Hand-over after the visit. The customer moulds small technical plastic parts for appliance makers and wants a product of its own: a wearable toy hand, sold as a kit for children of eight and over to build. One hand wears it and works it. Several fingers and an opposing thumb must each move separately, by the wearer's own effort, without batteries.

- 50,000 kits a year, at no more than 10 euros each, packed.
- Wearers: hands up to 75 mm broad and 28 mm thick, fingertips up to 16 mm wide. Finger length varies by 20 mm between them; adjustment must need no tools.
- Curling an empty finger should take no more than 10 N and 30 mm of fingertip movement.
- It should hold 150 g, on an object 65 mm across, with 15 N from each of the wearer's fingers. The thumb must set to different grips by hand and stay there during a grasp.
- It must survive 50 N on any one finger control, and a 150 N squeeze on whatever the wearer holds.
- 50,000 curls per finger, indoors, without grease. EN 71-1 applies.
- On display it may be 460 mm long and 200 mm wide. A child carries it at arm's length, so no more than 450 g.
- Right hand first. A left-hand edition may follow and should reuse what it can.

Limits at the customer: the largest press takes a moulding of 250 by 200 mm, and no press moulds two materials in one shot. Metal parts are bought in. There is bench labour for five minutes a kit; the rest is the child's work, with small hand tools.

---

**What one hand can do**

The wearer has to carry the toy and work it with the same hand. The palm and thumb can hold a grip, which leaves four fingertips as inputs: three fingers and a thumb. A fourth finger would have no input, and at a knuckle pitch of 48 mm it would widen the hand from 176 to 224 mm, over the 200 allowed.

The load cases are 15 N per ring in use, 50 N on one ring as abuse, and 150 N on the grip.

**Hand behind the palm**

The wearer's hand lies in an open bay behind the toy palm, between the frame's floor and a cross grip. Each fingertip sits in a ring and pulls it back. The index finger works the thumb and pulls 19.5 mm; the other three work the toy's fingers and pull 25 mm.

Frame, fingers and grip are separate units. A palm and fingers moulded in one length would not fit a 250 mm press; the frame alone is about 197 by 175 mm.

**Rigid links instead of cords or cylinders**

A cord is cheap, but the child would have to cut and knot it. The three hinges together turn 203 degrees in 25 mm, so 1 mm of error puts the finger out by 8 degrees.

Water cylinders need filling and bleeding, a pair for each digit, and seals whose friction comes out of the 10 N. Moulded links keep their length and need no setting.

**The finger**

The hinges are 49 and 38 mm apart, with a tip of 49 mm. Two crossed linkages couple them. The long link is anchored on the back-of-hand side of the base hinge and pulls on the palm side of the middle segment. The tip link does the same one joint further on. A forked link pulls the long link at its knee. The hinges turn 63, 83 and 57 degrees.

A torsion spring at each tip hinge opens the finger through all its links, so every pivot is loaded the way a grasp loads it. The bores are set off by 0.07 mm to suit, and the open finger stands straight despite 0.2 mm of play.

The tip spring rises from 24 to 43 N mm over 1 radian, which costs 33.5 x 1 / 25 = 1.3 N on average at the ring. A coil spring behind the slide adds 0.5 to 4 N. With friction I expect 6 to 8 N at the end of the pull, still to be tested.

**From ring pitch to knuckle pitch**

The three fingers' rings lie about 27 mm apart, the knuckles 48 mm. Each strap therefore runs straight and has a side arm, slotted for a peg on its finger's slide. The slot also takes up the 5.5 degree splay of the outer fingers. The right arm has to reach 30 mm sideways. It gets a gusset and a longer nose to guide it, and still loses some pull to friction.

**A thumb that swings and still pulls**

The thumb's base swings on a shoulder screw to 0, 45 or 90 degrees. A link fixed to both strap and thumb would bind when the base turns. Instead the strap carries a paddle that pushes a rocker's toe close to the swing axis, and they stay in contact at every setting.

The rocker's arms are 19.9 and 8.3 mm, so 50 N at the ring becomes 50 x 19.9 / 8.3 = 120 N in the drive link. That acts about 9.5 mm from the root hinge and gives 1.1 N m.

A 16 N spring holds a rosette on a ridge with steep flanks. The ring's pull adds to it: 50 + 16 = 66 N. I estimate that a full pull tries to turn the base with about 0.9 N m, against a hold of 1.4 N m, which depends on friction. The wearer pushes the base 1.4 mm forward to turn it.

**A grip for different hands**

A fixed grip fits one finger length. This one slides 26 mm on two rails with 2 mm teeth, held by a sprung catch at each end. At 150 N each side takes 75 N on four teeth: 75 / (4 x 0.95 x 3) = 6.6 MPa in shear. The teeth lean square to the line from the catch's pivot, so the load does not lift it.

**Materials and moulds**

At 50,000 a year, and 150,000 of each finger piece, injection moulding is the only sensible process, and it is the customer's trade. Housings are ABS with 1.5 mm walls, which takes colour and self-tapping screws. Links, slides, straps, rings and catches are acetal, because they run dry and the hooks must spring. The two brackets are acetal for its strength, as the squeeze on the grip would bring ABS to its yield.

Digits are split on their middle plane, so hinge bores and pin seats lie in the line of draw and most tools need no side cores. The mounts, thumb base, thumb rocker, forked link and brackets do need them. Soft fingertip caps and strips are separate TPE pieces, snapped in or trapped, because there is no two-material press.

The price decides that all three fingers are identical: one set of tools makes them all, and the differences sit in three straps.

**Bought parts**

There are 25 steel pins, all 2 mm in diameter, 33 screws of one size (ST2.2 x 9.5), one shoulder screw with its nut, and ten springs. The thumb's band is cut from silicone tube. There are no cables or hoses.

**Building and repair**

Ten pins are pressed: six in the finger linkages and four in the thumb. That is bench work, so those units leave the factory pinned. At home the child presses the hand rest into the frame, drops in the thumb mounts, closes each finger over its links, lowers it into the frame and screws it down, lays in the straps, screws on the cover, fits the thumb, snaps in the rings, and adds the brackets and grip. This takes a cross-head screwdriver and a 2 mm hexagon key. To open the cover again, the rings and the thumb come off first, then seven screws.

**Check against the brief**

- Volume: moulding suits 50,000 a year; cavities and press hours have still to be worked out.
- Price: not costed. Moulding, bought parts, bench time and packing must be priced against the 10 euros before release. Identical fingers, one screw size and one pin diameter serve it.
- Hand size: met. The bay is 80 mm wide between the ribs on its floor, the height under the grip at least 31.6 mm, and the rings are 18.8 mm wide inside.
- Adjustment: met, 26 mm without tools.
- Stroke: met, 25 and 19.5 mm.
- Effort: to be tested. The right finger is the worst, as its guides may take a fifth of the pull. On top of 8 N that makes 8 / 0.8 = 10 N, the whole limit, so a weaker spring behind the slide has to be worked out.
- 150 g grasp: to be tested. I estimate 3.6 N of friction against 1.5 N of weight. Whether the digits close round 65 mm is still to be checked in the model. So much curl from a short pull leaves a weak fingertip pinch; the hand should wrap its object.
- Thumb setting: three positions by hand; the hold is to be tested. The mount may tilt by over 3 degrees at 50 N; its keys and the frame's wall round them must be made stiffer.
- 50 N on a ring: to be tested. The long link is estimated at 37 MPa, against a yield of about 65.
- 150 N squeeze: to be tested. One corner of each bracket is estimated at 44 MPa, about the yield of ABS. Acetal yields at about 65, which leaves a factor of 65 / 44 = 1.5. That corner is the first part to test.
- 50,000 curls: to be tested. The tip spring's wire sees 32 x 43 / (pi x 0.7^3) = 1,280 MPa, before the coil's curvature is counted. That adds about 9%, and a wire grade must be chosen to bear it.
- No grease: acetal runs dry, but the hinges are steel pins in ABS bores; wear of both is to be tested in the same run.
- EN 71-1: to be tested. The hinge pins end in blind seats.
- Length: met, 400 mm, or 410 with the grip fully back.
- Width: met with the thumb upright, 176 mm against 200. Swung right out, it takes about 270 mm and misses; we have to ask the customer whether it may be displayed upright only.
- Mass: about 390 g estimated, to be weighed.
- Press size and single-material moulding: met. The largest piece, the frame, is 197 by 175 mm against 250 by 200.
- Bench time: to be timed against five minutes, including the thumb's assembly and the drilling of its base and drive link.
- Left-hand edition: met in part. Both thumb mounts are complete, and fingers, rings and grip shells carry over. At least the frame, cover, straps, thumb base and rocker need new tools, and so do the bracket, cap and catch beside the wearer's thumb, which has its own tab there.

The model doesn't yet have the new parts for the left-hand edition. Which of them are plain mirror images, and which must be drawn anew round the unchanged fingers and grip shells, has still to be worked out.

design.py (build123d, millimetres) builds the pieces and their assembly, and ends with product, the parts list, where each made piece names the folder of its shop programs. Its other words: bodies: what moves as one, the first standing still; joins: how the copies of a body hold; joints: a tree, each at 0 in the pose drawn; stops: copies that meet at the end of a range; loops: pins that close a linkage; couples: gears, screws, belts and cables; springs: their two ends; order: each copy with the way it comes from, and how far; show: about six seconds of the product at work; stands: false if it is held, hung or bolted down; in_place: wound, tied or threaded where it sits; yearly: how many are made in a year; spec: the ratings, loads, sizes and flows of such a product; aside: pushed off its place meanwhile; tools: tool points with their payload. Part 1 of 3:

FILE: design.py
"""Wearable toy hand: three linked fingers and a thumb, curled by four rings."""

import functools
import math

from build123d import *


# Sizes are in the hand's frame: X across the palm, Y toward the fingertips, Z out of the palm, from the frame's floor.
# A digit's pieces have x across, y along it and z toward its palm side, from their own rear hinge.

# ---- Mouldings
DRAFT = 0.6
WALL = 1.5  # digits, brackets and grip
PALM_WALL = 1.5  # frame and cover
PLAY, SNUG = 0.2, 0.05  # clearances of what runs, and of what is only trapped
TAKE_UP = 0.07  # a finger's bores are set off by this against its spring, so that it stands straight with its play taken up
PEG, PEG_GRIP, PEG_BOSS, SOCKET_BOSS = 2.5, 3, 4.3, 4.65  # pegs that locate two halves: diameter, depth of the socket, and the bosses of both
CRUSH_RIBS, CRUSH, CRUSH_ANGLE = 4, 0.2, 9  # ribs in a socket: how many, their interference across the peg, half the angle of a rib's foot
PIN, PIN_SEAT, BARREL = 2, 2.1, 4.6  # steel pins, the blind seats that trap them, and the lugs' diameter
KNURL_D, KNURL_LENGTH = 2.04, 2.6  # the knurled or grooved part of a pin that is pressed; its crests stand 2.15 across
SCREW, SCREW_LENGTH, PILOT, SCREW_CLEAR, WELL, SCREW_BOSS = 2.2, 9.5, 1.7, 2.5, 4.9, 4.4  # ST2.2 pan-head tapping screws
SHELL_SEAT, SHELL_PILOT, SHELL_WELL_BOSS = 4.2, 7.5, 7.3  # the screw that closes a digit's halves: x of its head, depth of its pilot hole, boss round its well

# ---- Finger skeleton
KNUCKLE_PITCH, KNUCKLE_Y, KNUCKLE_SETBACK, SPLAY = 48, 237.5, 5, 5.5
HINGE_Z = 13
KNUCKLE_LENGTH, FIRST_LENGTH, MIDDLE_LENGTH = 26.5, 49, 38
PULL = 25  # curls the hinges by 63, 83 and 57 degrees
LONG_ANCHOR, LONG_KNEE, LONG_CRANK = (6, -10.5), (23, 7), (8, 6.3)  # long link: on the knuckle, at the fork, on the middle segment
TIP_ANCHOR, TIP_CRANK = (3, -6), (5.5, 7)  # tip link: from the middle hinge, from the tip hinge
SLIDE_PIN = (-21, 5)
BASE_LUGS, MIDDLE_LUGS, TIP_LUGS = (4.8, 7.2, 11.7), (2.7, 5.3, 11.7), (2.7, 4.6, 10.3)  # x: inner lug from, to; outer lug to
HINGE_PIN, TIP_PIN, CRANK_PIN, FORK_PIN = 20, 18, 12, 8
# A torsion spring opens each tip. It keeps every link of the digit in tension, as a grasp does, so that no pivot has slack
TIP_SPRING = dict(wire=0.7, coil=6.2, turns=6, pitch=0.72, legs=(11, 13), bend=0, wound=70)  # mean diameter; degrees wound as drawn. 24 N mm open, 43 closed

# ---- Links
LINK_W, LINK_DEPTH, LONG_LINK_DEPTH, EYE = 4.8, 3.8, 4.4, 6
CHANNEL = LINK_W / 2 + 0.3
LONG_STUB, TIP_STUB, STUB_END = 4, 3.4, 5.2  # journals moulded on both sides of a link: their diameters, and x of their ends
CRANK_STUB, CRANK_STUB_END = 2.6, 4.6  # the tip link's front journals are smaller, as they lie close under the fingertip's skin
FORK_W, FORK_WEB, FORK_NOSE, FORK_ROOT = 8.2, 3, 5.5, 4
FORK_CHANNEL = FORK_W / 2 + 0.6
LONG_LINK_BENDS = [(16, -3.5)], [(40, 8.3)]
TIP_LINK_BENDS = [(9.5, -5.8), (15, -2.7), (31.5, 7.5)]

# ---- Knuckle
KNUCKLE_Z, KNUCKLE_FRONT, KNUCKLE_REAR = 1.5, -8.4, -45
KNUCKLE_TURNED = [(13, -45.5), (15.4, -42), (16.6, -37), (16.6, -19.6), (16.1, -18.4), (16.5, -10.8), (15, -8)]  # radius, y
KNUCKLE_GROOVE = (-19, 0.5, 15.6)  # y, half width, root radius
KNUCKLE_BOSS = [(12.7, 0), (12.4, 18.2), (10.6, 20.6), (9.1, 20.7), (8.8, 22)]  # radius, x
KNUCKLE_BLOCK = [(-10.4, 3), (-5.9, 3), (-5.9, 11), (-8.4, 14.6), (-10.4, 14.6)], 10  # side outline, outer x
KNUCKLE_EAR = [(-10.4, -2), (-7.3, -2), (-7.3, 5), (-10.4, 5)], 16.3
KNUCKLE_LIP, KNUCKLE_LIP_SEAM = ([(-11.2, 13), (-7.3, 13), (-7.3, 17.6), (-11.2, 17.8)], 6.4), 0.3
KNUCKLE_APRON, FIRST_APRON = (4, -10, 11), (53.7, -10.4, 10.5)  # plates behind the hinges: front y, outer z, outer x
KNUCKLE_ARM, FIRST_EAR = [(-9.2, -2), (-2.6, -2), (-2.6, 1), (-9.2, 1)], ([(0, -1.9), (5.8, -1.9), (5.8, 0.9), (0, 0.9)], 15.2)  # beside the base hinge
KNUCKLE_MOUTH = (2.4, 16.3, -20)  # from z, to z, back to y
KNUCKLE_SCREW, KNUCKLE_PEG, KNUCKLE_STRIP_PEGS = (-13.1, -7), (-39, -9.6), [(-24, 14.2), (-38.5, 12.6)]
HORN_R = 3.6  # round the long link's anchor
KNUCKLE_STRIP_W, KNUCKLE_STRIP_FRONT = 6.8, -11.3
NECK_W, NECK_Z, NECK_FLANGE_Z = 13.2, (-6, 11), (-10, 14)
NECK_SEAT, NECK_END = -47.5, -51.6  # outer face of the palm's wall; rear face of the flange
# Each half of the neck runs on into the palm as a tongue, whose foot is screwed to the frame
TONGUE_SIDE, TONGUE_INNER = [(NECK_END + 1, -4), (NECK_END + 1, 10.6), (-55, 10.6), (-68.5, -1), (-68.5, -4)], 4.6
FOOT_PLAN, FOOT_Z, FOOT_SCREW = [(5, NECK_END + 0.5), (6.4, NECK_END + 0.5), (6.4, NECK_END - 0.5), (12.2, -61), (12.2, -68.4), (5, -68.4)], (-4, -2), (9.4, -64.6)

# ---- First segment
FIRST_SECTION = (17.2, 13.5, 1)  # half width, half depth, centre z
FIRST_SIDE = [(4.8, -14), (46.4, -14), (46.4, -8), (34.2, 15.6), (14, 15.6), (4.8, 2.4)]
FIRST_COLLAR = (10.5, 10.5, 1)  # raised lands on both sloping ends
FIRST_COLLAR_SIDE = [(5.4, -3.2), (46, -3.2), (36.9, 13), (9.6, 13), (5.4, 4.6)]
FIRST_RIB = [(38.2, 5.8), (44.6, 5.8), (44.6, 2.8), (39.8, 2.8)], 9.3, 11.4
FIRST_FORK_END, FIRST_LINK_FLOOR, FIRST_HORN_ROOM = 29.6, 3, (10.6, -3.5)
FIRST_FORK_SLOT = [(13.5, -8), (FIRST_FORK_END, 5)]  # the floors of the slots that the links sweep
MIDDLE_SLOT = [(0, -8.8), (10.5, -8.8), (16.5, -3.3), (32, -3.3), (32, -3.9), (MIDDLE_LENGTH, -3.9)]
MIDDLE_CHEEK_ROOM = (7.4, -1.6)  # for the cheeks that carry the tip link: front y, top z
FIRST_SCREW, FIRST_PEG = (22, -6.5), (37, -4.5)

# ---- Middle segment
MIDDLE_SECTIONS = [(5, 15.7, 12.6), (22.5, 14.7, 12.2)]  # y, half width, half depth
MIDDLE_Z = 0.5
MIDDLE_SIDE = [(5.5, -14), (22, -14), (22, 14), (11.8, 14), (5.5, 7.8)]
MIDDLE_CREST = [(0, -11.3), (7.5, -10.6), (13.4, -5.6), (13.4, -0.6), (9, 1.4), (4.7, 10.8), (0, 11)]  # x, z
MIDDLE_CREST_PLAN = [(15, 10), (15, 31), (9.6, 38)]
MIDDLE_CREST_SIDE = [(17, -13), (37, -13), (37, -7), (30, 12), (17, 12)]
EAR_AT, EAR_D, EAR_OUT, EAR_SLANT = (26.5, 2.4), 12.6, 17, 7
MIDDLE_SCREW = (17, -7)

# ---- Tips: radius at each y, depth over width, and where their fittings lie
FINGER_TIP = dict(rows=[(2, 9), (6.4, 12.5), (10.5, 13.7), (15.5, 13.9), (22.5, 13.2), (29.5, 11.9), (36.5, 9.8), (43.3, 6.2), (47.4, 0)],
                  squash=0.88, side=[(2.5, -16), (52, -16), (52, 16), (2.5, 16)], strip=(14.6, 5.2), pegs=[(21, 6), (36, 2.4)], cap=15.4, keel=(22, 32), strip_side=1)
THUMB_TIP = dict(rows=[(3.5, 11), (8, 14.8), (14, 16), (20, 15.7), (28, 13.9), (39, 10.8), (47, 7), (50.6, 0)],
                 squash=0.7, side=[(4, -3), (21, -15.4), (55, -15.4), (55, 14), (4, 14)], strip=(20, 4.8), pegs=[(25, -4.6), (39, -2.4)], cap=11.5, keel=(24, 34), strip_side=-1)
TIP_SLOT, THUMB_SLOT, TIP_STEPS = (10.2, -3.9), (10.2, 1), 16  # a link's slot: front y, floor z
CAP_WALL, CAP_NOSE, CAP_GAP, CAP_RIM, KEEL, KEEL_BARB = 1, 0.7, 0.05, 0.4, 2, 0.35
STRIP_EYE, STRIP_PROUD = 2.8, 0.1

# ---- Palm: right halves of the outlines, from the front round to the rear
RIM_Z, STEP_Z, COVER_Z = 11, 15, 31
PALM_FRONT = [(0, 216), (15.2, 215.3), (17.3, 218), (29.9, 215.6), (30.2, 212.5), (58.6, 206.5)]
PALM_HORN, PALM_CORNER = [(59.6, 208.3), (61.7, 207.2)], (64.5, 203)
COVER_REAR = [(56.5, 147.7), (58.6, 136.5), (51.2, 131.6), (51.2, 127.4), (54, 115.2), (50.5, 103.2), (0, 103.2)]
FRAME_WAIST = [(56.4, 147), (60.3, 136), (58.9, 134.4), (52.9, 131), (52.9, 127.4), (55.8, 114.5), (52.6, 102)]
BAY_HALF, BAY_REAR, BAY_CORNER, WRIST_HALF = 48.5, 21.5, (4.5, 2), 42.5  # where the wearer's hand lies
WRIST_EASE = (3, 0.6)  # the floor's edge falls away under the wrist: length, depth
BAY_RIB_X, BAY_RIB_HIGH = 41, 1.2
COVER_SIDE = [(230, RIM_Z - 5), (230, COVER_Z), (141.5, COVER_Z, 8), (127.5, STEP_Z), (95, STEP_Z), (95, RIM_Z - 5)]
EDGE_BREAK = 0.7
SEAT_HALF, SEAT_TOP = 8.8, 29.6  # the flat seat of each knuckle
COVER_TAB = (2.7, -16.8, 13.9)  # over the empty mount: out to, from, to
COVER_DISH = (20.5, 17, 0.4)  # round the thumb: outer radius, floor radius, depth
FRONT_SCREWS = [((22, 211), (23.2, 216.4)), ((59, 202), (61.6, 205))]  # each with the place where its boss is tied to the wall
REAR_SCREWS = [((48, 112.3), (52.2, 111.1)), ((0, 106.5), (0, 103.6))]
FRONT_BOSS_Z, REAR_BOSS_Z, WELL_FLOOR, WELL_BOSS = 21, RIM_Z, 1.6, 7.7
RIB, LEAD_IN = 1.6, 0.7
STAND_Y, STAND_SHORT, STAND_BRIDGE, STAND_FRONT = (154, 163), (145, 148.5), 159, (174, 186)  # y of a strap's flanks, of the one beside the left spring, of the bridge between them, and of the rib under its nose
REST_HALF, REST_REAR, REST_FRONT, REST_HIGH = 35.5, 73.5, 102.6, 1.6
REST_PAD, REST_PAD_HIGH, REST_RIM, REST_BAR = ((0, 71.5), 36), 3, 3.2, 5.6
REST_ARC = [(-3, 98.8), (0.5, 98), (4.5, 96.2)]
REST_PEGS = [(-27, 90), (27, 90), (0, 62)]

# ---- Slides, straps and rings
SLIDE_BODY, SLIDE_PEG_Y, SLIDE_PEG_D = 22, -58.8, 3.5
ROD_Z, ROD_D, GUIDE_HIGH, GUIDE_T, SEAT_RAMP = 3.4, 3.2, 7, 1.3, (4, 6)  # the ramp over a spring's seat: run, rise
FINGER_SPRING = dict(wire=0.45, outer=4.8, active_coils=36, free_length=54.5, fitted_length=51, ends="closed")  # 0.5 N at rest, 4 N at full pull; free, it is no longer than its rod
STRAP_W, STRAP_T, STRAP_Z, SLOT_W = 7.8, 3.6, 27.4, 8.1  # the slot is the strap's rear guide
SLOT_FRONT, SLOT_PAST = 159.2, 4.5  # a slot ends behind its released hook, which passes through it
STRAPS = [(-38.4, 123.5, 16.5), (-11.8, 129.8, 14.2), (15, 129.8, 14.2)]  # x and y of the ring's bar, and how far ahead the crest lies
STRAP_CREST, ARM_W, ARM_AHEAD, ARM_PAST = 3.2, 9, 5.3, 2.6  # the front tine, which pulls the peg, is the thicker
ARM_GUSSET, STRAP_NOSE = (13, 10), 2.5  # on the right strap's long arm: across, along; and how far that strap runs on ahead of its arm
THUMB_STRAP_AT, THUMB_STRAP_DROP, THUMB_STRAP_LENGTH, THUMB_SLOT_END = (40.9, 113.8), 4, 44.5, 40.7
THUMB_STRAP_CREST = (21, 1.6)  # y and rise
THUMB_RELEASE, THUMB_PULL = 12, 7.5
RUNNER_X, RUNNER_Y, RUNNER_GUIDE = (4.5, 10), (39.5, 72), (58, 75.4)  # the thumb strap steps aside into a runner; y of the flank that guides it
PADDLE_T, PADDLE_GUSSET = 3.5, 3.2
PADDLE_SHAPE = [(-11.1, 8.2), (-8, 8.2), (-7.2, 6.2), (0, 6.2), (2.8, 5.2), (2.8, 1.9), (-2.2, 1.8), (-2.2, -3.8), (-11.1, -4)]  # x, z from the swing axis, which it clears
RING_OVER, RING_UNDER = -149, (25, 21, 21, 18)  # a ring swings over onto its strap, and under onto the palm; when pulled it goes further under
HOOK_NECK = [(2.4, 0.2), (1, -3.9), (3.8, -3.3)]
HOOK_D, HOOK_MOUTH, HOOK_ANGLE = 8.2, 3.2, 62  # the ring's bar spreads the mouth by 0.4, under 30 N
RING_HALF_AXES, RING_WIRE, RING_CENTRE, RING_BAR = (11.1, 14.3), 3.4, -23.2, 3.6
RING_EYE_HALF, RING_EYE_FRONT, RING_EYE_T, RING_BLOCK, RING_BLOCK_T, RING_GAP = 5.9, 3.5, 3.8, (-12.2, -7.3), 4.4, 36

# ---- Thumb: the mount has x outward and y along the swing axis
MOUNT_AT, MOUNT_TURN, SWING_Z = (67.5, 170), 8, 21
MOUNT_INNER, FRONT_CHEEK, REAR_CHEEK, MOUNT_WALL, MOUNT_FLOOR = -7.3, 17.3, -18.1, 1.5, 7  # the cheeks' faces at the height of the axis
MOUNT_PLAN = [(MOUNT_INNER, 26), (15.5, 25.6), (17, 23.6), (15.7, 16.7), (11.3, -15), (10.3, -19.4), (7, -20.4), (5.6, -27.6), (-4.6, -27.8), (MOUNT_INNER, -23.4)]
MOUNT_SIDE = [(30, -4), (30, 22.5), (21.7, 30.6), (FRONT_CHEEK + 0.12, 27.6), (FRONT_CHEEK - 0.09, MOUNT_FLOOR), (REAR_CHEEK + 0.14, MOUNT_FLOOR), (REAR_CHEEK - 0.09, 30), (-26, 25.6), (-30, 14), (-30, -4)]
MOUNT_PAD = [(12, 6), (16.4, 6), (16.1, 1), (14.8, -8), (13.8, -12.2), (10, -12)], 5.4
KEY_Y, KEY_WEB, KEY_HEAD = 20, 2.2, (1.8, 6)
KEY_TOP, KEY_HEEL = 25, (0.3, 5)  # a key ends just under the thumb strap; the heel at its foot bears on the frame's wall: how far proud, how high
# The thumb swings on the plain shoulder of one screw. A spring holds a rosette on its rear ear against a ridge on the cheek, and the ring's pull adds to it; pushed forward, it turns freely
AXLE, AXLE_LENGTH, AXLE_THREAD, AXLE_HEAD, AXLE_BOSS = 3, 44, (2.5, 4), (5.5, 2.5), 8.6  # shoulder; thread and head: diameter, length
NUT_AF, NUT_HIGH, NUT_SEAT = 5, 2, -21  # ISO 4032 M2.5
SWING_STEP, SWING_LIFT = 45, 1.4
DETENT_HIGH, DETENT_TIP, DETENT_FLANK, DETENT_R = 1.3, 1, 22, (3.2, 6.8)  # the flanks' angle to the axis; the radii between which they bear
SWING_SPRING = dict(wire=0.7, outer=5, active_coils=4.5, free_length=9.4, fitted_length=7.1, ends="closed")  # 16 N: 0.4 N m holds the swing at rest, and 1.4 under a 50 N pull
REAR_EAR, FRONT_EAR = (7, REAR_CHEEK + 0.15, -14.9, 2.4), (4.5, FRONT_CHEEK - SWING_LIFT, 13.2, 4.5)  # radius, y of the outer and of the inner face, x where it leaves the turret
COLUMN_X, THUMB_AIM, ROOT_Z = -3.6, 37, 51.5  # the turret's place on the mount, the tip's bearing above -X, the root hinge's height
TURRET_D, TURRET_Z, TURRET_WALL = 30.6, (35, 55.2), 1.6
WEB_X, WEB_Z = (-1.9, 0.3), (28, 43)  # the wall that joins the ears and carries the rocker
TAB_Z, TAB_HALF, TAB_OUT, TAB_STEPS, TAB_GROOVE = (44.5, 47.9), 8.5, 24.5, (1.6, 3.6), 1.1
BAND_BORE, BAND_T, BAND_HIGH = 29.6, 1.5, 6  # as cut from the tube; the turret stretches it
# The strap's paddle pushes a rocker's toe beside the swing axis, whatever the swing; the rocker's nose pulls the thumb's heel down by a short link
ROCKER_AT, ROCKER_TILT, ROCKER_HUB = (-3, 18.5), -5, 6.2  # y, z from the swing axis; its angle as drawn
TOE_REACH, TOE_D, TOE_KNEE, TOE_X = 19.9, 4, (-3.6, -13.7), (-6.6, -2.2)
TOE_RATIO, TOE_PLAY = 2.97, 0.15  # degrees of the rocker for each mm of the strap
NOSE_REACH, NOSE_D, NOSE_X, NOSE_GAP, NOSE_WINDOW = 8.3, 5.6, -11.5, 4.4, (0.2, 46.8)  # the window in the turret's wall: from y, up to z
HEEL, HEEL_ROOT, HEEL_D, HEEL_OUT = (-0.8, 9.5), (9.4, 6), 4.8, 6
DRIVE_EYE_W, DRIVE_BALL, DRIVE_SHANK, DRIVE_DRILL = 4, 5.2, 3.8, 2.3  # the link's two pins cross, and it rocks 2 degrees on each
THUMB_HINGE, THUMB_BEND = (40, 3), 72  # the tip hinge, and its angle as drawn
THUMB_ANCHOR, THUMB_CRANK = (0, -8), (6.7, 5.2)
ROOT_PIN, ANCHOR_PIN, ROCKER_PIN, NOSE_PIN, HEEL_PIN = 30, 24, 20, 8, 10
THUMB_PEG, THUMB_TIP_SCREW, THUMB_ARM, THUMB_LUGS, THUMB_BARREL = (13, 5.6), (16.5, 3.6), (8.5, 11.3), (4.5, 7.1), 5.4
THUMB_ARM_SIDE = [(0, 2.4), (0, -2.4), (6, -2.8), (10.2, -5), (10.2, 7)]
THUMB_WINDOW, THUMB_LUG_ROOM, THUMB_LINK_SLOT = [(17, -4), (10, 2.6), (0, 2.6)], (35, 44.6, -1.2), (21, 2)
THUMB_SIDE = [(9, -6), (16, -12.5), (38, -13), (50, -6.5), (50, 1.2), (44, 1.8), (42.5, 5.4), (33, 5.6), (27, 9), (9, 9)]
THUMB_FRONT = [(11.2, 5), (13.5, 37), (12.6, 43), (3.7, 50.5)]  # half width, y
THUMB_SECTION = [(0, -13.4), (8.5, -12.6), (13.8, -4.5), (13.8, 5), (9, 9.4), (0, 9.6)]
THUMB_SPRING = dict(wire=1, coil=6.4, turns=7, pitch=1.05, legs=(12, 15), bend=THUMB_BEND, wound=72)  # 50 N mm open, 105 closed

# ---- Grip
GRIP_Y, GRIP_Z, GRIP_END = 44.5, 47, 56.2  # 34.6 is clear for the wearer's hand
GRIP_ROWS = [(0, 0, 51.8, 12.4), (7, 2.2, 51.5, 12.3), (14, 7.3, 50.7, 12), (21, 14.3, 49.8, 11.6), (28, 21.7, 49.7, 11.2), (35, 28, 51, 11),
             (42, 32, 54, 11.1), (49, 33.3, 55.6, 11.2), (57, 33.3, 55.7, 11.2)]  # x, rear y, front y, half depth
GRIP_SCREWS = [(-43.3, 43), (43.3, 43), (0, 45.3), (0, 7.3)]
GRIP_WELL_Z, GRIP_BULKHEAD = 4.6, 51.5
TONGUE_T, TONGUE_Y, TONGUE_END = 4, (36.4, 50), 39
RAIL_Z, RAIL_OUT, RAIL_Y, RAIL_GROOVE = 8, 52.3, (26, 102.5), (49, 51.2, 0.6)
TOOTH_PITCH, TOOTH_HIGH, TOOTH_W, TOOTH_LEAN = 2, 1, 0.95, 0.33  # the flanks lean square to the line from the catch's pivot, so that no load lifts it
JAW_PLAY = 0.15
GRIP_TRAVEL, STOP_NOTCH = (-10, 16), (6, 50.6)  # the rear stop enters a notch in the lower jaw: length, outer x
BRACKET_Y, BRACKET_Z, BRACKET_SPLIT, BRACKET_INNER = (33.3, 71.4), (4.5, 15), 58.2, 49
BRACKET_POST = [(BRACKET_Y[0], BRACKET_Z[0]), (62, BRACKET_Z[0]), (62, GRIP_Z - 17), (55.4, GRIP_Z - 2), (BRACKET_Y[0] + 0.2, GRIP_Z - 2)]
BRACKET_POST_INNER = [(34.6, 14), (62, 14), (62, GRIP_Z - 21), (59.4, GRIP_Z - 15.7), (34.6, GRIP_Z - 15.7)]
RING_RELIEF = [(48, 18.6), (53, 23.6), (53, 34), (48, 34)]  # x, z: the post steps back where the outer rings pass it with the grip set forward
BRACKET_BOX = [(39, BRACKET_Z[0]), (61.4, BRACKET_Z[0]), (61.4, 25), (59, 30), (41, 30), (39, 26)]
COLLAR_D, BLOCK_OUT, COLLAR_OUT, BOX_OUT = 22.4, 62, 64.7, 70.5
BLOCK_BREAK, BOX_BREAK = 1, 1.2
POST_LEDGE, POST_LEDGE_X, BOX_LEDGE, BOX_LEDGE_OUT = (61, 63.2, 17, 18.6), (50.5, 62.6), (60.4, 62.4, 19.8, 21.4), 68  # small ribs on the front faces: y from, to, z from, to
BUTTON_Y, BUTTON_D, BUTTON_OUT = 56.7, 6.4, 72.6
BRACKET_PEGS, BRACKET_SCREW, BRACKET_SCREW_SEAT = [(40, 19), (GRIP_Y, GRIP_Z + 5.4)], (53.5, 19), 61.2
BRACKET_RIBS, BRACKET_RIB_Z, BRACKET_RIB_HIGH, BRACKET_RIB_T = (38, 49), (23.5, GRIP_Z + 3.5), 4.4, 2.2  # they carry the grip down into the hollow of the post
GUARD = (42, (50, 68.5))  # inner x, and y, of the bar on the thumb side
CATCH_Y, CATCH_Z, CATCH_T, CATCH_STUB, CATCH_LIFT = 46, 9.5, 3.8, 3, 5.5
CATCH_SHOULDER, CATCH_TEETH, CATCH_SEAT, STUB_LENGTH = 60.8, (61.5, 63.5, 65.5, 67.5), 59.4, 1.7
CATCH_PLAN = [(53.5, CATCH_SHOULDER), (55.5, CATCH_SHOULDER), (55.5, 44), (58.6, 33, 2), (62.8, 28.8, 2.5), (65.6, 32, 2), (67.3, 39.4, 1), (61.4, 44.6), (60.6, 52), (CATCH_SEAT, 54), (CATCH_SEAT, 59), (58.7, 61.5), (58.7, 68.1), (53.5, 68.1)]
CATCH_TAB = [(60, 46.4), (70.6, 46.6), (73.8, 45.2, 1.5), (80, 49, 1.8), (73.4, 53.4, 1), (70, 52.6), (60, 51)]
CATCH_SPRING = dict(wire=0.45, outer=3.6, active_coils=12, free_length=18.3, fitted_length=11.8, ends="closed")  # 7 N; the side tab takes 4 N


# ---- Features that the pieces share

SIDE, PLAN, END = Plane.YZ, Plane.XY, Plane.XZ  # for outlines in (y, z), (x, y) and (x, z); END's normal is -y
FAR = 30  # past the outside of any digit


def slope(angle):
    return math.tan(math.radians(angle))


def moved(point, y=0.0, z=0.0):
    return point[0] + y, point[1] + z


def box(u0, u1, v0, v1):
    return [(u0, v0), (u1, v0), (u1, v1), (u0, v1)]


def both(half):
    """A whole outline from its right half."""
    return half + [(-p[0], *p[1:]) for p in half[::-1] if p[0]]


def grown(points, by):
    """The outline with every side moved outward. A third number on a corner is its radius."""
    corners = [Vector(*p[:2]) for p in points]
    turn = math.copysign(1, sum(a.cross(b).Z for a, b in zip(corners, corners[1:] + corners[:1])))
    out = []
    for k, corner in enumerate(corners):
        into, onward = (corner - corners[k - 1]).normalized(), (corners[(k + 1) % len(corners)] - corner).normalized()
        new = corner + Vector(into.Y + onward.Y, -into.X - onward.X) * (turn * by / (1 + into.dot(onward)))
        radius = [max(r + by * turn * math.copysign(1, into.cross(onward).Z), 0.2) for r in points[k][2:]]
        out.append((new.X, new.Y, *radius))
    return out


def outline(plane, points):
    with BuildSketch(plane) as sketch:
        Polygon(*[p[:2] for p in points], align=None)
        for u, v, radius in (p for p in points if len(p) > 2):
            fillet(sketch.vertices().sort_by_distance((u, v, 0))[0], radius)
    return sketch.sketch.face()


def disc(plane, at, d):
    with BuildSketch(plane) as sketch:
        with Locations(at):
            Circle(d / 2)
    return sketch.sketch.face()


def tapered_bar(*ends):
    """Two circles, each given as centre and diameter, and the tangents between them."""
    (a, da), (b, db) = ((Vector(at), d) for at, d in ends)
    spread = math.degrees(math.acos((da - db) / 2 / (b - a).length))
    left, right = ((b - a).normalized().rotate(Axis.Z, way * spread) / 2 for way in (1, -1))
    with BuildSketch(mode=Mode.PRIVATE) as sketch:
        with BuildLine():
            Line(a + right * da, b + right * db)
            ThreePointArc(b + right * db, b + (b - a).normalized() * db / 2, b + left * db)
            Line(b + left * db, a + left * da)
            ThreePointArc(a + left * da, a - (b - a).normalized() * da / 2, a + right * da)
        make_face()
    return sketch.sketch.face()


def arch(plane, u0, u1, high, full=0.0, crest=0.0):
    """Half an oval over the line from u0 to u1. full squares its shoulders; crest shifts its top toward u1."""
    middle, half = (u0 + u1) / 2, (u1 - u0) / 2
    poles = [(-1, 0), (-0.99, 0.63 + full), (-0.507 - full + crest, 1.285 - full / 2), (0.507 + full + crest, 1.285 - full / 2), (0.99, 0.63 + full), (1, 0)]
    with BuildSketch(plane) as sketch:
        with BuildLine():
            Bezier(*[(middle + half * u, high * v) for u, v in poles])
            Line((u1, 0), (u0, 0))
        make_face()
    return sketch.sketch.face()


def pad(plane, points, start, end, draft=DRAFT, mode=Mode.ADD):
    """An outline drawn out along the plane's normal. It narrows from start to end, or widens with a negative draft."""
    return loft([outline(plane.offset(start), points), outline(plane.offset(end), grown(points, -abs(end - start) * slope(draft)))], ruled=True, mode=mode)


def post(plane, at, d, start, end, draft=DRAFT, mode=Mode.ADD):
    """A round boss, peg or hole, drafted like a pad."""
    return loft([disc(plane.offset(start), at, d), disc(plane.offset(end), at, d - 2 * abs(end - start) * slope(draft))], ruled=True, mode=mode)


def chamfered_pad(plane, points, start, end, size, draft=DRAFT):
    """A pad whose far edges are broken."""
    lean = (end - start) * slope(draft)
    return loft([outline(plane.offset(h), grown(points, -by)) for h, by in ((start, 0), (end - size, lean), (end, lean + size))], ruled=True)


def bore(plane, at, d, start, end, draft=0.5):
    """A cored hole, d across at start and widening toward end."""
    post(plane, at, d, start, end, -draft, Mode.SUBTRACT)


def rib(plane, a, b, thickness, start, end, mode=Mode.ADD):
    """A drafted wall from a to b."""
    a, b = Vector(a), Vector(b)
    aside = (b - a).normalized().cross(Vector(0, 0, thickness / 2))
    return pad(plane, [(p.X, p.Y) for p in (a - aside, b - aside, b + aside, a + aside)], start, end, 0.5, mode)


def pin_seat(at, start, length):
    """The blind seat, from x = start, for one end of a pin of that length."""
    post(SIDE, at, PIN_SEAT + SNUG, start, length / 2 + PLAY, 0.5, Mode.SUBTRACT)


def lug(at, wall_y, start, end, pin=None, d=BARREL, take_up=0.0):
    """A hinge barrel on an arm from the end wall at wall_y: bored through, or with a blind seat for a pin of that length."""
    post(SIDE, at, d, start, end)
    pad(SIDE, box(*sorted((at[0], wall_y)), at[1] - d / 2 + 0.2, at[1] + d / 2 - 1.2), start, end)
    if pin:
        pin_seat(at, start, pin)
    else:
        bore(SIDE, moved(at, take_up), PIN + PLAY, start, end)


def spring_hub(at, end, take_up=0.0):
    """The barrel runs on to the middle plane, inside the coil of a torsion spring"""
    post(SIDE, at, BARREL, end, 0)
    post(SIDE, moved(at, take_up), PIN + PLAY, 0, end, 0, Mode.SUBTRACT)


def leg_seat(sizes, hinge, way, boss):
    """The centre of the boss on which a torsion spring's rear (-1) or front (1) leg bears."""
    return moved(hinge, way * (sizes["legs"][way > 0] - 2), -(sizes["coil"] + sizes["wire"] + boss) / 2 - 0.04)


def screw_well(at):
    return post(SIDE, at, WELL, SHELL_SEAT, FAR, -DRAFT, Mode.PRIVATE)


def hollow(room, pegs, right, screw, seats=()):
    """Takes the room out of a half shell, but for bosses that reach from its wall to their face at x. The screw goes in from the right half."""
    bosses = [(at, PEG_BOSS if right else SOCKET_BOSS, x) for at, x in pegs] + [(screw, SOCKET_BOSS, 0), *seats] + [(screw, SHELL_WELL_BOSS, CHANNEL)] * right
    add(room.cut(*[post(SIDE, at, d, x, FAR, -DRAFT, Mode.PRIVATE) for at, d, x in bosses]), mode=Mode.SUBTRACT)
    if right:
        add(screw_well(screw), mode=Mode.SUBTRACT)
        bore(SIDE, screw, SCREW_CLEAR - 0.1, SHELL_SEAT + 0.1, 0)
    else:
        bore(SIDE, screw, PILOT - SNUG, SHELL_PILOT, 0)


def cut_out(openings):
    add(openings, mode=Mode.SUBTRACT)


def peg(plane, at, shoulder, tip):
    """A drafted peg with a lead-in; it is PEG across at the socket's mouth."""
    way = math.copysign(1, tip - shoulder)
    size = lambda h: PEG + 2 * slope(0.5) * (abs(tip - h) - PEG_GRIP + 0.4)
    loft([disc(plane.offset(h), at, d) for h, d in ((shoulder - way * 0.4, size(shoulder - way * 0.4)), (tip - way * 0.3, size(tip - way * 0.3)), (tip, PEG - 0.6))], ruled=True)


def socket(plane, at, mouth, floor):
    """A clear hole with thin ribs, which the peg crushes."""
    pitch, clear = 360 / CRUSH_RIBS, (PEG + PLAY) / 2
    steps = ((-CRUSH_ANGLE, clear), (0, (PEG - CRUSH) / 2), (CRUSH_ANGLE, clear), (pitch / 2, clear + SNUG))
    corners = [Vector(at) + Vector(r, 0).rotate(Axis.Z, k * pitch + angle) for k in range(CRUSH_RIBS) for angle, r in steps]
    extrude(outline(plane.offset(mouth), [(p.X, p.Y) for p in corners]), floor - mouth, dir=plane.z_dir, mode=Mode.SUBTRACT)


def pair_up(pegs, male):
    """Pegs on the right half, sockets in the left one; each has its shoulder at x."""
    for at, x in pegs:
        if male:
            peg(SIDE, at, x, -x - PEG_GRIP + 0.4)
        else:
            socket(SIDE, at, x, x + PEG_GRIP)


def handed(part, right):
    return part if right else mirror(part, Plane.YZ, mode=Mode.PRIVATE)


# ---- Knuckle

@functools.cache
def knuckle_body(inset):
    """The right half of the knuckle's housing, boss and neck, inset from its skin."""
    past = -1 if inset else 0
    with BuildPart() as body:
        turned = [(0, KNUCKLE_TURNED[0][1]), *[(r - inset, y) for r, y in KNUCKLE_TURNED], (0, KNUCKLE_TURNED[-1][1])]
        revolve(outline(PLAN.offset(KNUCKLE_Z), turned), Axis((0, 0, KNUCKLE_Z), (0, 1, 0)))
        pad(SIDE, box(KNUCKLE_REAR + inset, KNUCKLE_FRONT - inset, -FAR, FAR), past, FAR, mode=Mode.INTERSECT)
        if not inset:
            y, half, root = KNUCKLE_GROOVE
            revolve(outline(PLAN.offset(KNUCKLE_Z), [(root, y), (root + 2, y - 2 * half), (root + 2, y + 2 * half)]), Axis((0, 0, KNUCKLE_Z), (0, 1, 0)), mode=Mode.SUBTRACT)
        boss = [(x - inset * 1.2 if x else past, r - inset - KNUCKLE_LENGTH) for r, x in KNUCKLE_BOSS]
        revolve(outline(PLAN.offset(KNUCKLE_Z), [(past, -KNUCKLE_LENGTH), *boss, (boss[-1][0], -KNUCKLE_LENGTH)]), Axis((0, -KNUCKLE_LENGTH, KNUCKLE_Z), (1, 0, 0)))
        pad(SIDE, grown(box(NECK_END, KNUCKLE_REAR + 5, *NECK_Z), -inset), past, NECK_W / 2 - inset)
    return body.part


def knuckle_openings():
    """For the forked link, the strip and the slide."""
    low, high, back = KNUCKLE_MOUTH
    nose = grown(box(NECK_END - 1, NECK_SEAT, SLIDE_PIN[1] - LINK_DEPTH / 2, SLIDE_PIN[1] + LINK_DEPTH / 2), PLAY)
    return [pad(SIDE, box(back, KNUCKLE_FRONT + 4, low, high), -1, FORK_CHANNEL, mode=Mode.PRIVATE),
            pad(SIDE, box(KNUCKLE_REAR - 1, KNUCKLE_STRIP_FRONT, NECK_FLANGE_Z[1] + 0.3, FAR), -1, KNUCKLE_STRIP_W / 2 + SNUG, mode=Mode.PRIVATE),
            pad(SIDE, nose, -1, LINK_W / 2 + PLAY, 0, Mode.PRIVATE)]


def knuckle_foot():
    """A flange along the tongue, with a notch for its screw that opens in the line of draw"""
    (x, y), (low, high), out = FOOT_SCREW, FOOT_Z, FOOT_PLAN[-2][0]
    with BuildPart(mode=Mode.PRIVATE) as foot:
        pad(SIDE, box(FOOT_PLAN[-1][1], FOOT_PLAN[0][1], low, high), FOOT_PLAN[0][0], out, 0.5)
        extrude(outline(PLAN.offset(low), FOOT_PLAN), high - low, dir=(0, 0, 1), mode=Mode.INTERSECT)
        half = SCREW_CLEAR / 2
        notch = [(x - half, y - half + 0.1, 1), (out + 1, y - half), (out + 1, y + half), (x - half, y + half - 0.1, 1)]
        extrude(outline(PLAN.offset(low), notch), high - low, dir=(0, 0, 1), mode=Mode.SUBTRACT)
    add(foot.part)


def knuckle_half(right):
    inner, outer, wide = BASE_LUGS
    pegs = [(KNUCKLE_PEG, 0)] + [(at, KNUCKLE_STRIP_W / 2 + SNUG) for at in KNUCKLE_STRIP_PEGS]
    with BuildPart() as half:
        add(knuckle_body(0))
        for y0, y1 in ((NECK_SEAT + 0.02, KNUCKLE_REAR + 0.5), (NECK_END, NECK_SEAT - PALM_WALL - 0.2)):  # shoulder and flange clasp the palm's wall
            pad(SIDE, box(y0, y1, *NECK_FLANGE_Z), 0, NECK_W / 2)
        for points, x in (KNUCKLE_BLOCK, KNUCKLE_LIP):
            pad(SIDE, points, 0, x)
        pad(SIDE, KNUCKLE_EAR[0], 0, KNUCKLE_EAR[1])
        pad(SIDE, [moved(p, z=KNUCKLE_LIP_SEAM) for p in KNUCKLE_LIP[0]], 0, KNUCKLE_STRIP_W / 2)  # the strip's line runs on over the lip
        hollow(knuckle_body(WALL), pegs, right, KNUCKLE_SCREW)
        cut_out(knuckle_openings())
        lug((0, 0), KNUCKLE_FRONT - 1, inner, outer, take_up=TAKE_UP)
        pad(SIDE, KNUCKLE_ARM, outer - 1, wide)
        y, z = LONG_ANCHOR  # horn for the long link
        pad(SIDE, [(KNUCKLE_FRONT - 1, z - 2), (y + HORN_R, z - HORN_R, 3.2), (y + HORN_R, z + HORN_R, 3.2), (KNUCKLE_FRONT - 1, z + 6)], CHANNEL, STUB_END + PLAY, 0)
        front, back_z, x = KNUCKLE_APRON
        pad(SIDE, box(KNUCKLE_FRONT - 1, front, back_z, back_z + WALL), STUB_END + PLAY, x)
        post(SIDE, moved(LONG_ANCHOR, -TAKE_UP), LONG_STUB + PLAY, CHANNEL, STUB_END + PLAY, 0, Mode.SUBTRACT)
        pad(SIDE, TONGUE_SIDE, TONGUE_INNER, NECK_W / 2, 0)
        knuckle_foot()
        pair_up(pegs, right)
    return handed(half.part, right)


def make_knuckle_right():
    return knuckle_half(True)


def make_knuckle_left():
    return knuckle_half(False)


def make_knuckle_strip():
    crown = KNUCKLE_Z + KNUCKLE_TURNED[2][0]
    foot = NECK_FLANGE_Z[1] + 0.45
    band = [(KNUCKLE_STRIP_FRONT - 0.1, crown), (KNUCKLE_TURNED[1][1] + 1.5, crown, 8), (KNUCKLE_REAR, foot + 0.8), (KNUCKLE_REAR, foot),
            (KNUCKLE_MOUTH[2] - 1, foot), (KNUCKLE_MOUTH[2] + 4, KNUCKLE_MOUTH[1] + 0.1), (KNUCKLE_STRIP_FRONT - 0.1, KNUCKLE_MOUTH[1] + 0.1)]
    with BuildPart() as strip:
        pad(SIDE, band, 0, KNUCKLE_STRIP_W / 2)
        for at in KNUCKLE_STRIP_PEGS:
            post(SIDE, at, PEG + 2.5, 0, KNUCKLE_STRIP_W / 2)
            bore(SIDE, at, PEG + 0.15, 0, KNUCKLE_STRIP_W / 2)
        mirror(about=Plane.YZ)
    return strip.part


# ---- First and middle segments

def oval(y, half_width, half_depth, z):
    with BuildSketch(END.offset(-y)) as sketch:
        with Locations((0, z)):
            Ellipse(half_width, half_depth, rotation=180)
    return sketch.sketch.face()


def barrel(section, side, inset):
    """An oval bar along y, cut to a side outline."""
    half_width, half_depth, z = section
    with BuildPart() as bar:
        extrude(oval(0, half_width - inset, half_depth - inset, z), 2 * FAR, dir=(0, 1, 0))
        pad(SIDE, grown(side, -inset), -1 if inset else 0, FAR * 0.6, mode=Mode.INTERSECT)
    return bar.part


@functools.cache
def first_body(inset):
    return barrel(FIRST_SECTION, FIRST_SIDE, inset)


def first_half(right):
    hinge, anchor = (FIRST_LENGTH, 0), moved(TIP_ANCHOR, FIRST_LENGTH)
    front = FIRST_SIDE[1][0]
    pegs = [(FIRST_PEG, 0)]
    with BuildPart() as half:
        add(first_body(0))
        add(barrel(FIRST_COLLAR, FIRST_COLLAR_SIDE, 0))
        pad(SIDE, *FIRST_RIB, 0)
        hollow(first_body(WALL), pegs, right, FIRST_SCREW)
        pad(SIDE, box(FIRST_FORK_END - 1, FIRST_LENGTH, FIRST_LINK_FLOOR, FAR), -1, CHANNEL, 0, Mode.SUBTRACT)
        pad(SIDE, [(0, -FAR), (FIRST_FORK_SLOT[0][0], -FAR), *FIRST_FORK_SLOT, (FIRST_FORK_END, FAR), (0, FAR)], -1, FORK_CHANNEL, mode=Mode.SUBTRACT)
        pad(SIDE, box(0, FIRST_HORN_ROOM[0], -FAR, FIRST_HORN_ROOM[1]), -1, STUB_END + 3 * PLAY, mode=Mode.SUBTRACT)  # room for the knuckle's horn
        lug((0, 0), FIRST_SIDE[0][0] + 1, BASE_LUGS[1] + PLAY, BASE_LUGS[2], HINGE_PIN)
        pad(SIDE, FIRST_EAR[0], BASE_LUGS[2] - 0.5, FIRST_EAR[1])
        inner, outer, _ = MIDDLE_LUGS
        end, back, x = FIRST_APRON
        pad(SIDE, box(front - 1, end, back, back + WALL), 0, x)
        nose = anchor[0] + TIP_STUB / 2 + WALL
        pad(SIDE, [(front - 5, 2.3), (hinge[0] + 1.9, 2.3, 2.3), (nose, anchor[1] + 1.5, 2), (nose, back + 0.6, 1.5), (front - 1, back + 0.6)], inner, outer, 0)
        bore(SIDE, moved(hinge, TAKE_UP), PIN + PLAY, inner, outer)
        bore(SIDE, moved(anchor, -TAKE_UP), TIP_STUB + PLAY, outer, inner)
        pair_up(pegs, right)
    return handed(half.part, right)


def make_first_right():
    return first_half(True)


def make_first_left():
    return first_half(False)


@functools.cache
def middle_body(inset):
    past = -1 if inset else 0
    with BuildPart() as crest:
        pad(END, grown(both(MIDDLE_CREST), -inset), 0, -2 * FAR, 0)
        pad(SIDE, grown(MIDDLE_CREST_SIDE, -inset), past, FAR, mode=Mode.INTERSECT)
        pad(PLAN, grown(both(MIDDLE_CREST_PLAN), -inset), -FAR, FAR, 0, Mode.INTERSECT)
    with BuildPart() as ear:
        post(SIDE, EAR_AT, EAR_D + 0.4 - 2 * inset, past, EAR_OUT + 2)
        with Locations(Pos(EAR_OUT - inset, *EAR_AT) * Rot(0, 0, EAR_SLANT) * Pos(-FAR, 0, 0)):
            Sphere(FAR, mode=Mode.INTERSECT)
    with BuildPart() as body:
        loft([oval(y, half_width - inset, half_depth - inset, MIDDLE_Z) for y, half_width, half_depth in MIDDLE_SECTIONS], ruled=True)
        pad(SIDE, grown(MIDDLE_SIDE, -inset), past, FAR, mode=Mode.INTERSECT)
        add([crest.part, ear.part])
    return body.part


def middle_half(right):
    hinge = (MIDDLE_LENGTH, 0)
    pegs = [(leg_seat(TIP_SPRING, hinge, -1, SOCKET_BOSS), 0)]
    with BuildPart() as half:
        add(middle_body(0))
        hollow(middle_body(WALL), pegs, right, MIDDLE_SCREW, [(LONG_CRANK, SOCKET_BOSS + 0.6, CHANNEL)])
        pad(SIDE, [*MIDDLE_SLOT, (MIDDLE_LENGTH, FAR), (0, FAR)], -1, CHANNEL, 0, Mode.SUBTRACT)
        pad(SIDE, box(0, MIDDLE_CHEEK_ROOM[0], -FAR, MIDDLE_CHEEK_ROOM[1]), -1, MIDDLE_LUGS[1] + PLAY, mode=Mode.SUBTRACT)
        lug((0, 0), MIDDLE_SIDE[0][0] + 1, MIDDLE_LUGS[1] + PLAY, MIDDLE_LUGS[2], HINGE_PIN)
        lug(hinge, MIDDLE_LENGTH - 4.8, *TIP_LUGS[:2], take_up=TAKE_UP)
        spring_hub(hinge, TIP_LUGS[0], TAKE_UP)
        pin_seat(LONG_CRANK, CHANNEL, CRANK_PIN)
        pair_up(pegs, right)
    return handed(half.part, right)


def make_middle_right():
    return middle_half(True)


def make_middle_left():
    return middle_half(False)


# ---- Tips of the fingers and of the thumb

def tip_curve(tip, inset, squash=1.0):
    """Even steps along the tip's outline as (y, distance from its axis), from the rear to the nose."""
    rows = [Vector(y, r * squash) for y, r in tip["rows"]]
    curve = Edge.make_spline(rows + [Vector(p.X, -p.Y) for p in rows[-2::-1]])
    steps = [(curve @ (k / TIP_STEPS / 2), curve % (k / TIP_STEPS / 2)) for k in range(TIP_STEPS + 1)]
    return [(p.X + way.Y * inset, p.Y - way.X * inset) for p, way in steps]


def tip_sections(tip, inset):
    """Rows of y, half width and half depth, ending in a small flat at the nose."""
    *rows, (nose, _) = tip_curve(tip, inset)
    rows = [(y, r) for y, r in rows if r > 2.4] + [(nose - 0.1, 0.9)]
    widest = max(r for _, r in tip["rows"])
    return [(y, r, r * (widest * tip["squash"] - inset) / (widest - inset)) for y, r in rows]


def tip_body(tip, inset):
    with BuildPart() as body:
        loft([arch(Plane((-0.4, y, 0), x_dir=(0, 0, 1), z_dir=(0, 1, 0)), -depth, depth, width + 0.4) for y, width, depth in tip_sections(tip, inset)])
        pad(SIDE, grown(tip["side"], -inset), -0.2 if inset else 0, FAR, mode=Mode.INTERSECT)
    return body.part


def cap_body(tip, inset, rim, nose=0.0):
    """The half of the tip's skin that the cap covers, from its rim at z."""
    way = -tip["strip_side"]
    with BuildPart() as body:
        loft([arch(Plane((0, y + nose * (k / TIP_STEPS) ** 4, way * rim), x_dir=(-way, 0, 0), z_dir=(0, 1, 0)), -width, width, depth - rim)
              for k, (y, width, depth) in enumerate(tip_sections(tip, inset))])
    return body.part


def skin_z(tip, y):
    """How far the tip's skin lies from its axis in the middle plane."""
    rows = tip_curve(tip, 0, tip["squash"])
    (y0, z0), (y1, z1) = next((a, b) for a, b in zip(rows, rows[1:]) if b[0] >= y)
    return z0 + (z1 - z0) * (y - y0) / (y1 - y0)

def tip_half(tip, more_pegs, screw, crank_boss, link_slot, right):
    """A half shell with its slots, pegs and screw, before its hinge lug and the seat of its crank."""
    start, width = tip["strip"]
    way = tip["strip_side"]
    pegs = [(at, width / 2 + SNUG) for at in tip["pegs"]] + [(at, 0) for at in more_pegs]
    with BuildPart() as half:
        add(tip_body(tip, 0))
        hollow(tip_body(tip, WALL), pegs, right, screw, [(*crank_boss, CHANNEL)])
        pad(SIDE, box(start, 2 * FAR, -way * 0.6, way * FAR), -1, width / 2 + SNUG, 0, Mode.SUBTRACT)
        pad(SIDE, link_slot, -1, CHANNEL, 0, Mode.SUBTRACT)
        pad(SIDE, box(*tip["keel"], -way * 3, -way * FAR), -1, KEEL / 2 + SNUG, 0, Mode.SUBTRACT)  # slot for the cap's keel
        pair_up(pegs, right)
    return half.part


def tip_strip(tip):
    """A soft blade between the halves, threaded on their pegs."""
    start, width = tip["strip"]
    way = tip["strip_side"]
    *points, (nose, _) = [(y, way * z) for y, z in tip_curve(tip, -STRIP_PROUD, tip["squash"])]
    (y0, z0), (y1, z1) = tip["pegs"]
    inside = [(start + 0.1, way * FAR), (start + 0.1, z0), (y0, z0 - way * STRIP_EYE), (y1 - 2, z1 - way * STRIP_EYE), (2 * FAR, z1 - way * STRIP_EYE), (2 * FAR, way * FAR)]
    with BuildPart() as strip:
        with BuildSketch(SIDE):
            with BuildLine():
                Spline(*points, (nose, 0))
                Polyline((nose, 0), (nose, -way), (points[0][0], -way), points[0])
            make_face()
            add(outline(PLAN, inside), mode=Mode.INTERSECT)
            with Locations(*tip["pegs"]):
                Circle(PEG / 2 + 0.06, mode=Mode.SUBTRACT)
        extrude(amount=width / 2, both=True)
    return strip.part


def tip_cap(tip):
    """The soft shell on the side away from the strip. Its barbed keel snaps between the halves."""
    way = -tip["strip_side"]
    y0, y1 = tip["keel"]
    with BuildPart() as cap:
        add(cap_body(tip, -CAP_WALL - CAP_GAP, CAP_RIM, CAP_NOSE))
        add(cap_body(tip, -CAP_GAP, 0), mode=Mode.SUBTRACT)
        pad(PLAN, box(-FAR, FAR, tip["cap"], 2 * FAR), 0, way * FAR, 2, Mode.INTERSECT)
        rear, front = skin_z(tip, y0), skin_z(tip, y1)
        along = Plane((0, y0 + 0.5, way * rear), x_dir=(1, 0, 0), z_dir=(0, y0 - y1, way * (rear - front)))
        t, b = KEEL / 2, KEEL / 2 + KEEL_BARB + SNUG
        keel = [(t, 0.7), (t, -WALL - 0.15), (b, -WALL - 0.15), (b, -WALL - 0.55), (t - 0.3, -WALL - 1.8)]
        pad(along, both([(x, way * z) for x, z in keel]), -0.6, y0 - y1 + 1.4, 0)
    return cap.part


TIP_SCREW = leg_seat(TIP_SPRING, (0, 0), 1, SOCKET_BOSS)


def fingertip_half(right):
    (front, floor), rear = TIP_SLOT, FINGER_TIP["side"][0][0]
    slot = [(0, floor), (rear + 3, floor), (rear + 3, 0), (front, 0), (front, FAR), (0, FAR)]
    with BuildPart() as half:
        add(tip_half(FINGER_TIP, [], TIP_SCREW, (TIP_CRANK, EYE), slot, right))
        lug((0, 0), rear + 1, TIP_LUGS[1] + PLAY, TIP_LUGS[2], TIP_PIN)
        bore(SIDE, moved(TIP_CRANK, TAKE_UP), CRANK_STUB + PLAY, CRANK_STUB_END + PLAY, CHANNEL)
    return handed(half.part, right)


def make_tip_right():
    return fingertip_half(True)


def make_tip_left():
    return fingertip_half(False)


def make_tip_strip():
    return tip_strip(FINGER_TIP)


def make_tip_cap():
    return tip_cap(FINGER_TIP)


# ---- Links

def link(path, eyes=(), stubs=(), depth=LINK_DEPTH):
    """A flat link along a path. At each pivot it has an eye of the given bore, or a pair of journals of the given diameter and end."""
    with BuildPart() as bar:
        with BuildSketch(SIDE):
            for a, b in zip(path, path[1:]):
                middle = (Vector(a) + Vector(b)) / 2
                SlotCenterPoint((middle.X, middle.Y), b, depth)
            for at, d, _ in stubs:
                with Locations(at):
                    Circle(d / 2 + 0.8)
            for at, d in eyes:
                with Locations(at):
                    Circle(EYE / 2)
                    Circle(d / 2, mode=Mode.SUBTRACT)
        extrude(amount=LINK_W / 2, both=True)
        for at, d, end in stubs:
            for way in (-1, 1):
                steps = ((LINK_W / 2, d + 0.5), (LINK_W / 2 + 0.25, d), (end - 0.4, d), (end, d - 0.8))  # eased at the root, led in at the end
                loft([disc(SIDE.offset(way * x), at, size) for x, size in steps], ruled=True)
    return bar.part


def make_long_link():
    crank = moved(LONG_CRANK, FIRST_LENGTH)
    tail, back = LONG_LINK_BENDS
    return link([LONG_ANCHOR, *tail, LONG_KNEE, *back, crank], [(LONG_KNEE, PIN), (moved(crank, -TAKE_UP), PIN + PLAY)], [(LONG_ANCHOR, LONG_STUB, STUB_END)], LONG_LINK_DEPTH)


def make_tip_link():
    crank = moved(TIP_CRANK, MIDDLE_LENGTH)
    return link([TIP_ANCHOR, *TIP_LINK_BENDS, crank], stubs=[(TIP_ANCHOR, TIP_STUB, STUB_END), (crank, CRANK_STUB, CRANK_STUB_END)])


FORK_LENGTH = math.dist(SLIDE_PIN, LONG_KNEE)
FORK_TILT = math.degrees(math.atan2(LONG_KNEE[1] - SLIDE_PIN[1], LONG_KNEE[0] - SLIDE_PIN[0]))


def make_forked_link():
    """From the slide's pin to the long link's knee, with a fork at each end that runs on the pin."""
    gap = LINK_W / 2 + PLAY
    with BuildPart() as bar:
        with BuildSketch(SIDE):
            Polygon(*box(0, FORK_LENGTH + FORK_NOSE, -FORK_WEB / 2, FORK_WEB / 2), align=None)
            with Locations((TAKE_UP, 0), (FORK_LENGTH - TAKE_UP, 0)):
                Circle(EYE / 2 - 0.1)
                Circle((PIN + PLAY) / 2, mode=Mode.SUBTRACT)
        extrude(amount=FORK_W / 2, both=True)
        with BuildSketch(PLAN):
            with Locations((0, FORK_ROOT - EYE), (0, FORK_LENGTH - FORK_ROOT + EYE)):
                RectangleRounded(2 * gap, 2 * EYE, 0.6)
        extrude(amount=EYE, both=True, mode=Mode.SUBTRACT)
    return bar.part


# ---- Where the digits and straps lie in the hand

FINGERS = [Pos(side * KNUCKLE_PITCH, KNUCKLE_Y - abs(side) * KNUCKLE_SETBACK, HINGE_Z) * Rot(0, 0, -side * SPLAY) * Pos(0, KNUCKLE_LENGTH, 0) for side in (-1, 0, 1)]
STRAP_PLACES = [Pos(x, y, STRAP_Z) for x, y, _ in STRAPS] + [Pos(*THUMB_STRAP_AT, STRAP_Z - THUMB_STRAP_DROP) * Rot(0, 0, -SPLAY)]
MOUNT = Pos(*MOUNT_AT, 0) * Rot(0, 0, -MOUNT_TURN)
THUMB_IN_BASE = Pos(COLUMN_X, 0, ROOT_Z - SWING_Z) * Rot(0, 0, 270 - THUMB_AIM + MOUNT_TURN) * Rot(90, 0, 0)
STRAP_LOW, CEILING = STRAP_Z - STRAP_T / 2, COVER_Z - PALM_WALL
SLIDE_REAR = NECK_END - 0.02 - SLIDE_BODY
SPRING_SEAT = SLIDE_REAR - FINGER_SPRING["fitted_length"]
ROCKER_IN_BASE = Pos(0, *ROCKER_AT) * Rot(ROCKER_TILT, 0, 0)
TOE = (ROCKER_IN_BASE * Pos(TOE_X[0], 0, -TOE_REACH)).position


def plan_of(place):
    """The hand's floor, with the x and y of a finger, strap or mount."""
    plane = Plane(place)
    return Plane((plane.origin.X, plane.origin.Y, 0), plane.x_dir, (0, 0, 1))


def flipped(points):
    return [(-p[0], *p[1:]) for p in points]


def on_floor(place, points):
    return [tuple(plan_of(place).from_local_coords(p))[:2] for p in points]


def palm_screws():
    """Each cover screw with the tie of its boss and that boss's height."""
    return [((side * at[0], at[1]), (side * tie[0], tie[1]), z) for screws, z in ((FRONT_SCREWS, FRONT_BOSS_Z), (REAR_SCREWS, REAR_BOSS_Z))
            for at, tie in screws for side in ((-1, 1) if at[0] else (1,))]


def peg_in_strap(k):
    """Where the peg of slide k stands, seen from the ring's bar: at rest and at full pull."""
    return [(STRAP_PLACES[k].inverse() * FINGERS[k] * Pos(0, SLIDE_PEG_Y - pull, 0)).position for pull in (0, PULL / math.cos(math.radians(SPLAY)))]


def strap_nose(k):
    """How far strap k reaches ahead of its ring's bar. The right one, whose arm is long, has a longer guide."""
    return peg_in_strap(k)[0].Y + ARM_AHEAD + STRAP_NOSE * (k == 2)


def arm_root(k):
    """How far from the middle of strap k its arm runs free."""
    return STRAP_W / 2 + ARM_GUSSET[0] * (k == 2)


# ---- Frame

def frame_body(inset):
    """The tray's skin, or with an inset the rooms of the palm and of the wearer's hand."""
    back = inset - PALM_WALL
    corner = [(BAY_HALF, BAY_REAR + BAY_CORNER[1]), (BAY_HALF - BAY_CORNER[0], BAY_REAR)]
    with BuildPart() as tray:
        if inset:
            pad(PLAN, grown(both([*PALM_FRONT, PALM_CORNER, *COVER_REAR]), -inset), RIM_Z + 1, back)
            pad(PLAN, grown(both([(BAY_HALF, COVER_REAR[-1][1] + PALM_WALL), *corner]), -inset), RIM_Z + 1, back)
        else:
            edge = both([*PALM_FRONT, *PALM_HORN, PALM_CORNER, *FRAME_WAIST, (BAY_HALF, FRAME_WAIST[-1][1] - 0.6), *corner])
            lean = (RIM_Z - back) * slope(DRAFT)
            loft([outline(PLAN.offset(z), grown(edge, by)) for z, by in ((RIM_Z, 0), (back + EDGE_BREAK, -lean), (back, -lean - EDGE_BREAK))], ruled=True)
        for finger in FINGERS:
            pad(plan_of(finger), box(inset - SEAT_HALF, SEAT_HALF - inset, NECK_SEAT - 9, NECK_SEAT - inset), RIM_Z + bool(inset), back + 0.2 * (not inset))
    return tray.part


def key_slots(play):
    """Where the mounts' keys pass the palm's wall"""
    return [hand(on_floor(MOUNT, box(MOUNT_INNER - 3.5, MOUNT_INNER + 1, y - KEY_WEB / 2 - play, y + KEY_WEB / 2 + play))) for hand in (list, flipped) for y in (-KEY_Y, KEY_Y)]


def frame_notches():
    """The rails' grooves; and notches for the wrist, the mounts' keys and the knuckles' necks"""
    neck = box(-NECK_W / 2 - SNUG, NECK_W / 2 + SNUG, NECK_SEAT - PALM_WALL - 1, NECK_SEAT + 1)
    run, fall = WRIST_EASE
    groove = box(*RAIL_GROOVE[:2], RAIL_Y[0] + 1.4, RAIL_Y[1] - 2)
    return [*[pad(PLAN, hand(groove), RIM_Z + 1, RIM_Z - RAIL_GROOVE[2], mode=Mode.PRIVATE) for hand in (list, flipped)],
            pad(PLAN, box(-WRIST_HALF, WRIST_HALF, BAY_REAR - 2, BAY_REAR + 5), RIM_Z + 1, 0, 3, Mode.PRIVATE),
            pad(SIDE, [(BAY_REAR - run, -2 * fall), (BAY_REAR + run, 0), (BAY_REAR + run, 1), (BAY_REAR - run, 1)], 1 - WRIST_HALF, WRIST_HALF - 1, 0, Mode.PRIVATE),
            *[pad(PLAN, key, RIM_Z + 1, 0, mode=Mode.PRIVATE) for key in key_slots(PLAY)],
            *[pad(plan_of(finger), neck, HINGE_Z + NECK_Z[0] - SNUG, RIM_Z + 1, -DRAFT, Mode.PRIVATE) for finger in FINGERS]]


def flank(plane, face, way, y0, y1, top):
    """A tall wall that guides a strap. Its face lies at x = face and it stands toward way; its top leads the strap in."""
    lean, back = (top + 0.5) * slope(0.5), face + way * (RIB - 0.3)
    side = [(face - way * lean, -0.5), (face, top - LEAD_IN), (face + way * LEAD_IN, top), (back, top), (back + way * lean, -0.5)]
    with BuildPart(mode=Mode.PRIVATE) as wall:
        extrude(outline(Plane(plane.from_local_coords((0, y0, 0)), plane.x_dir, -plane.y_dir), side), y1 - y0, dir=plane.y_dir)
        pad(plane, box(face - 3, face + 3, y0, y1), -0.5, top, 0.5, Mode.INTERSECT)
    add(wall.part)
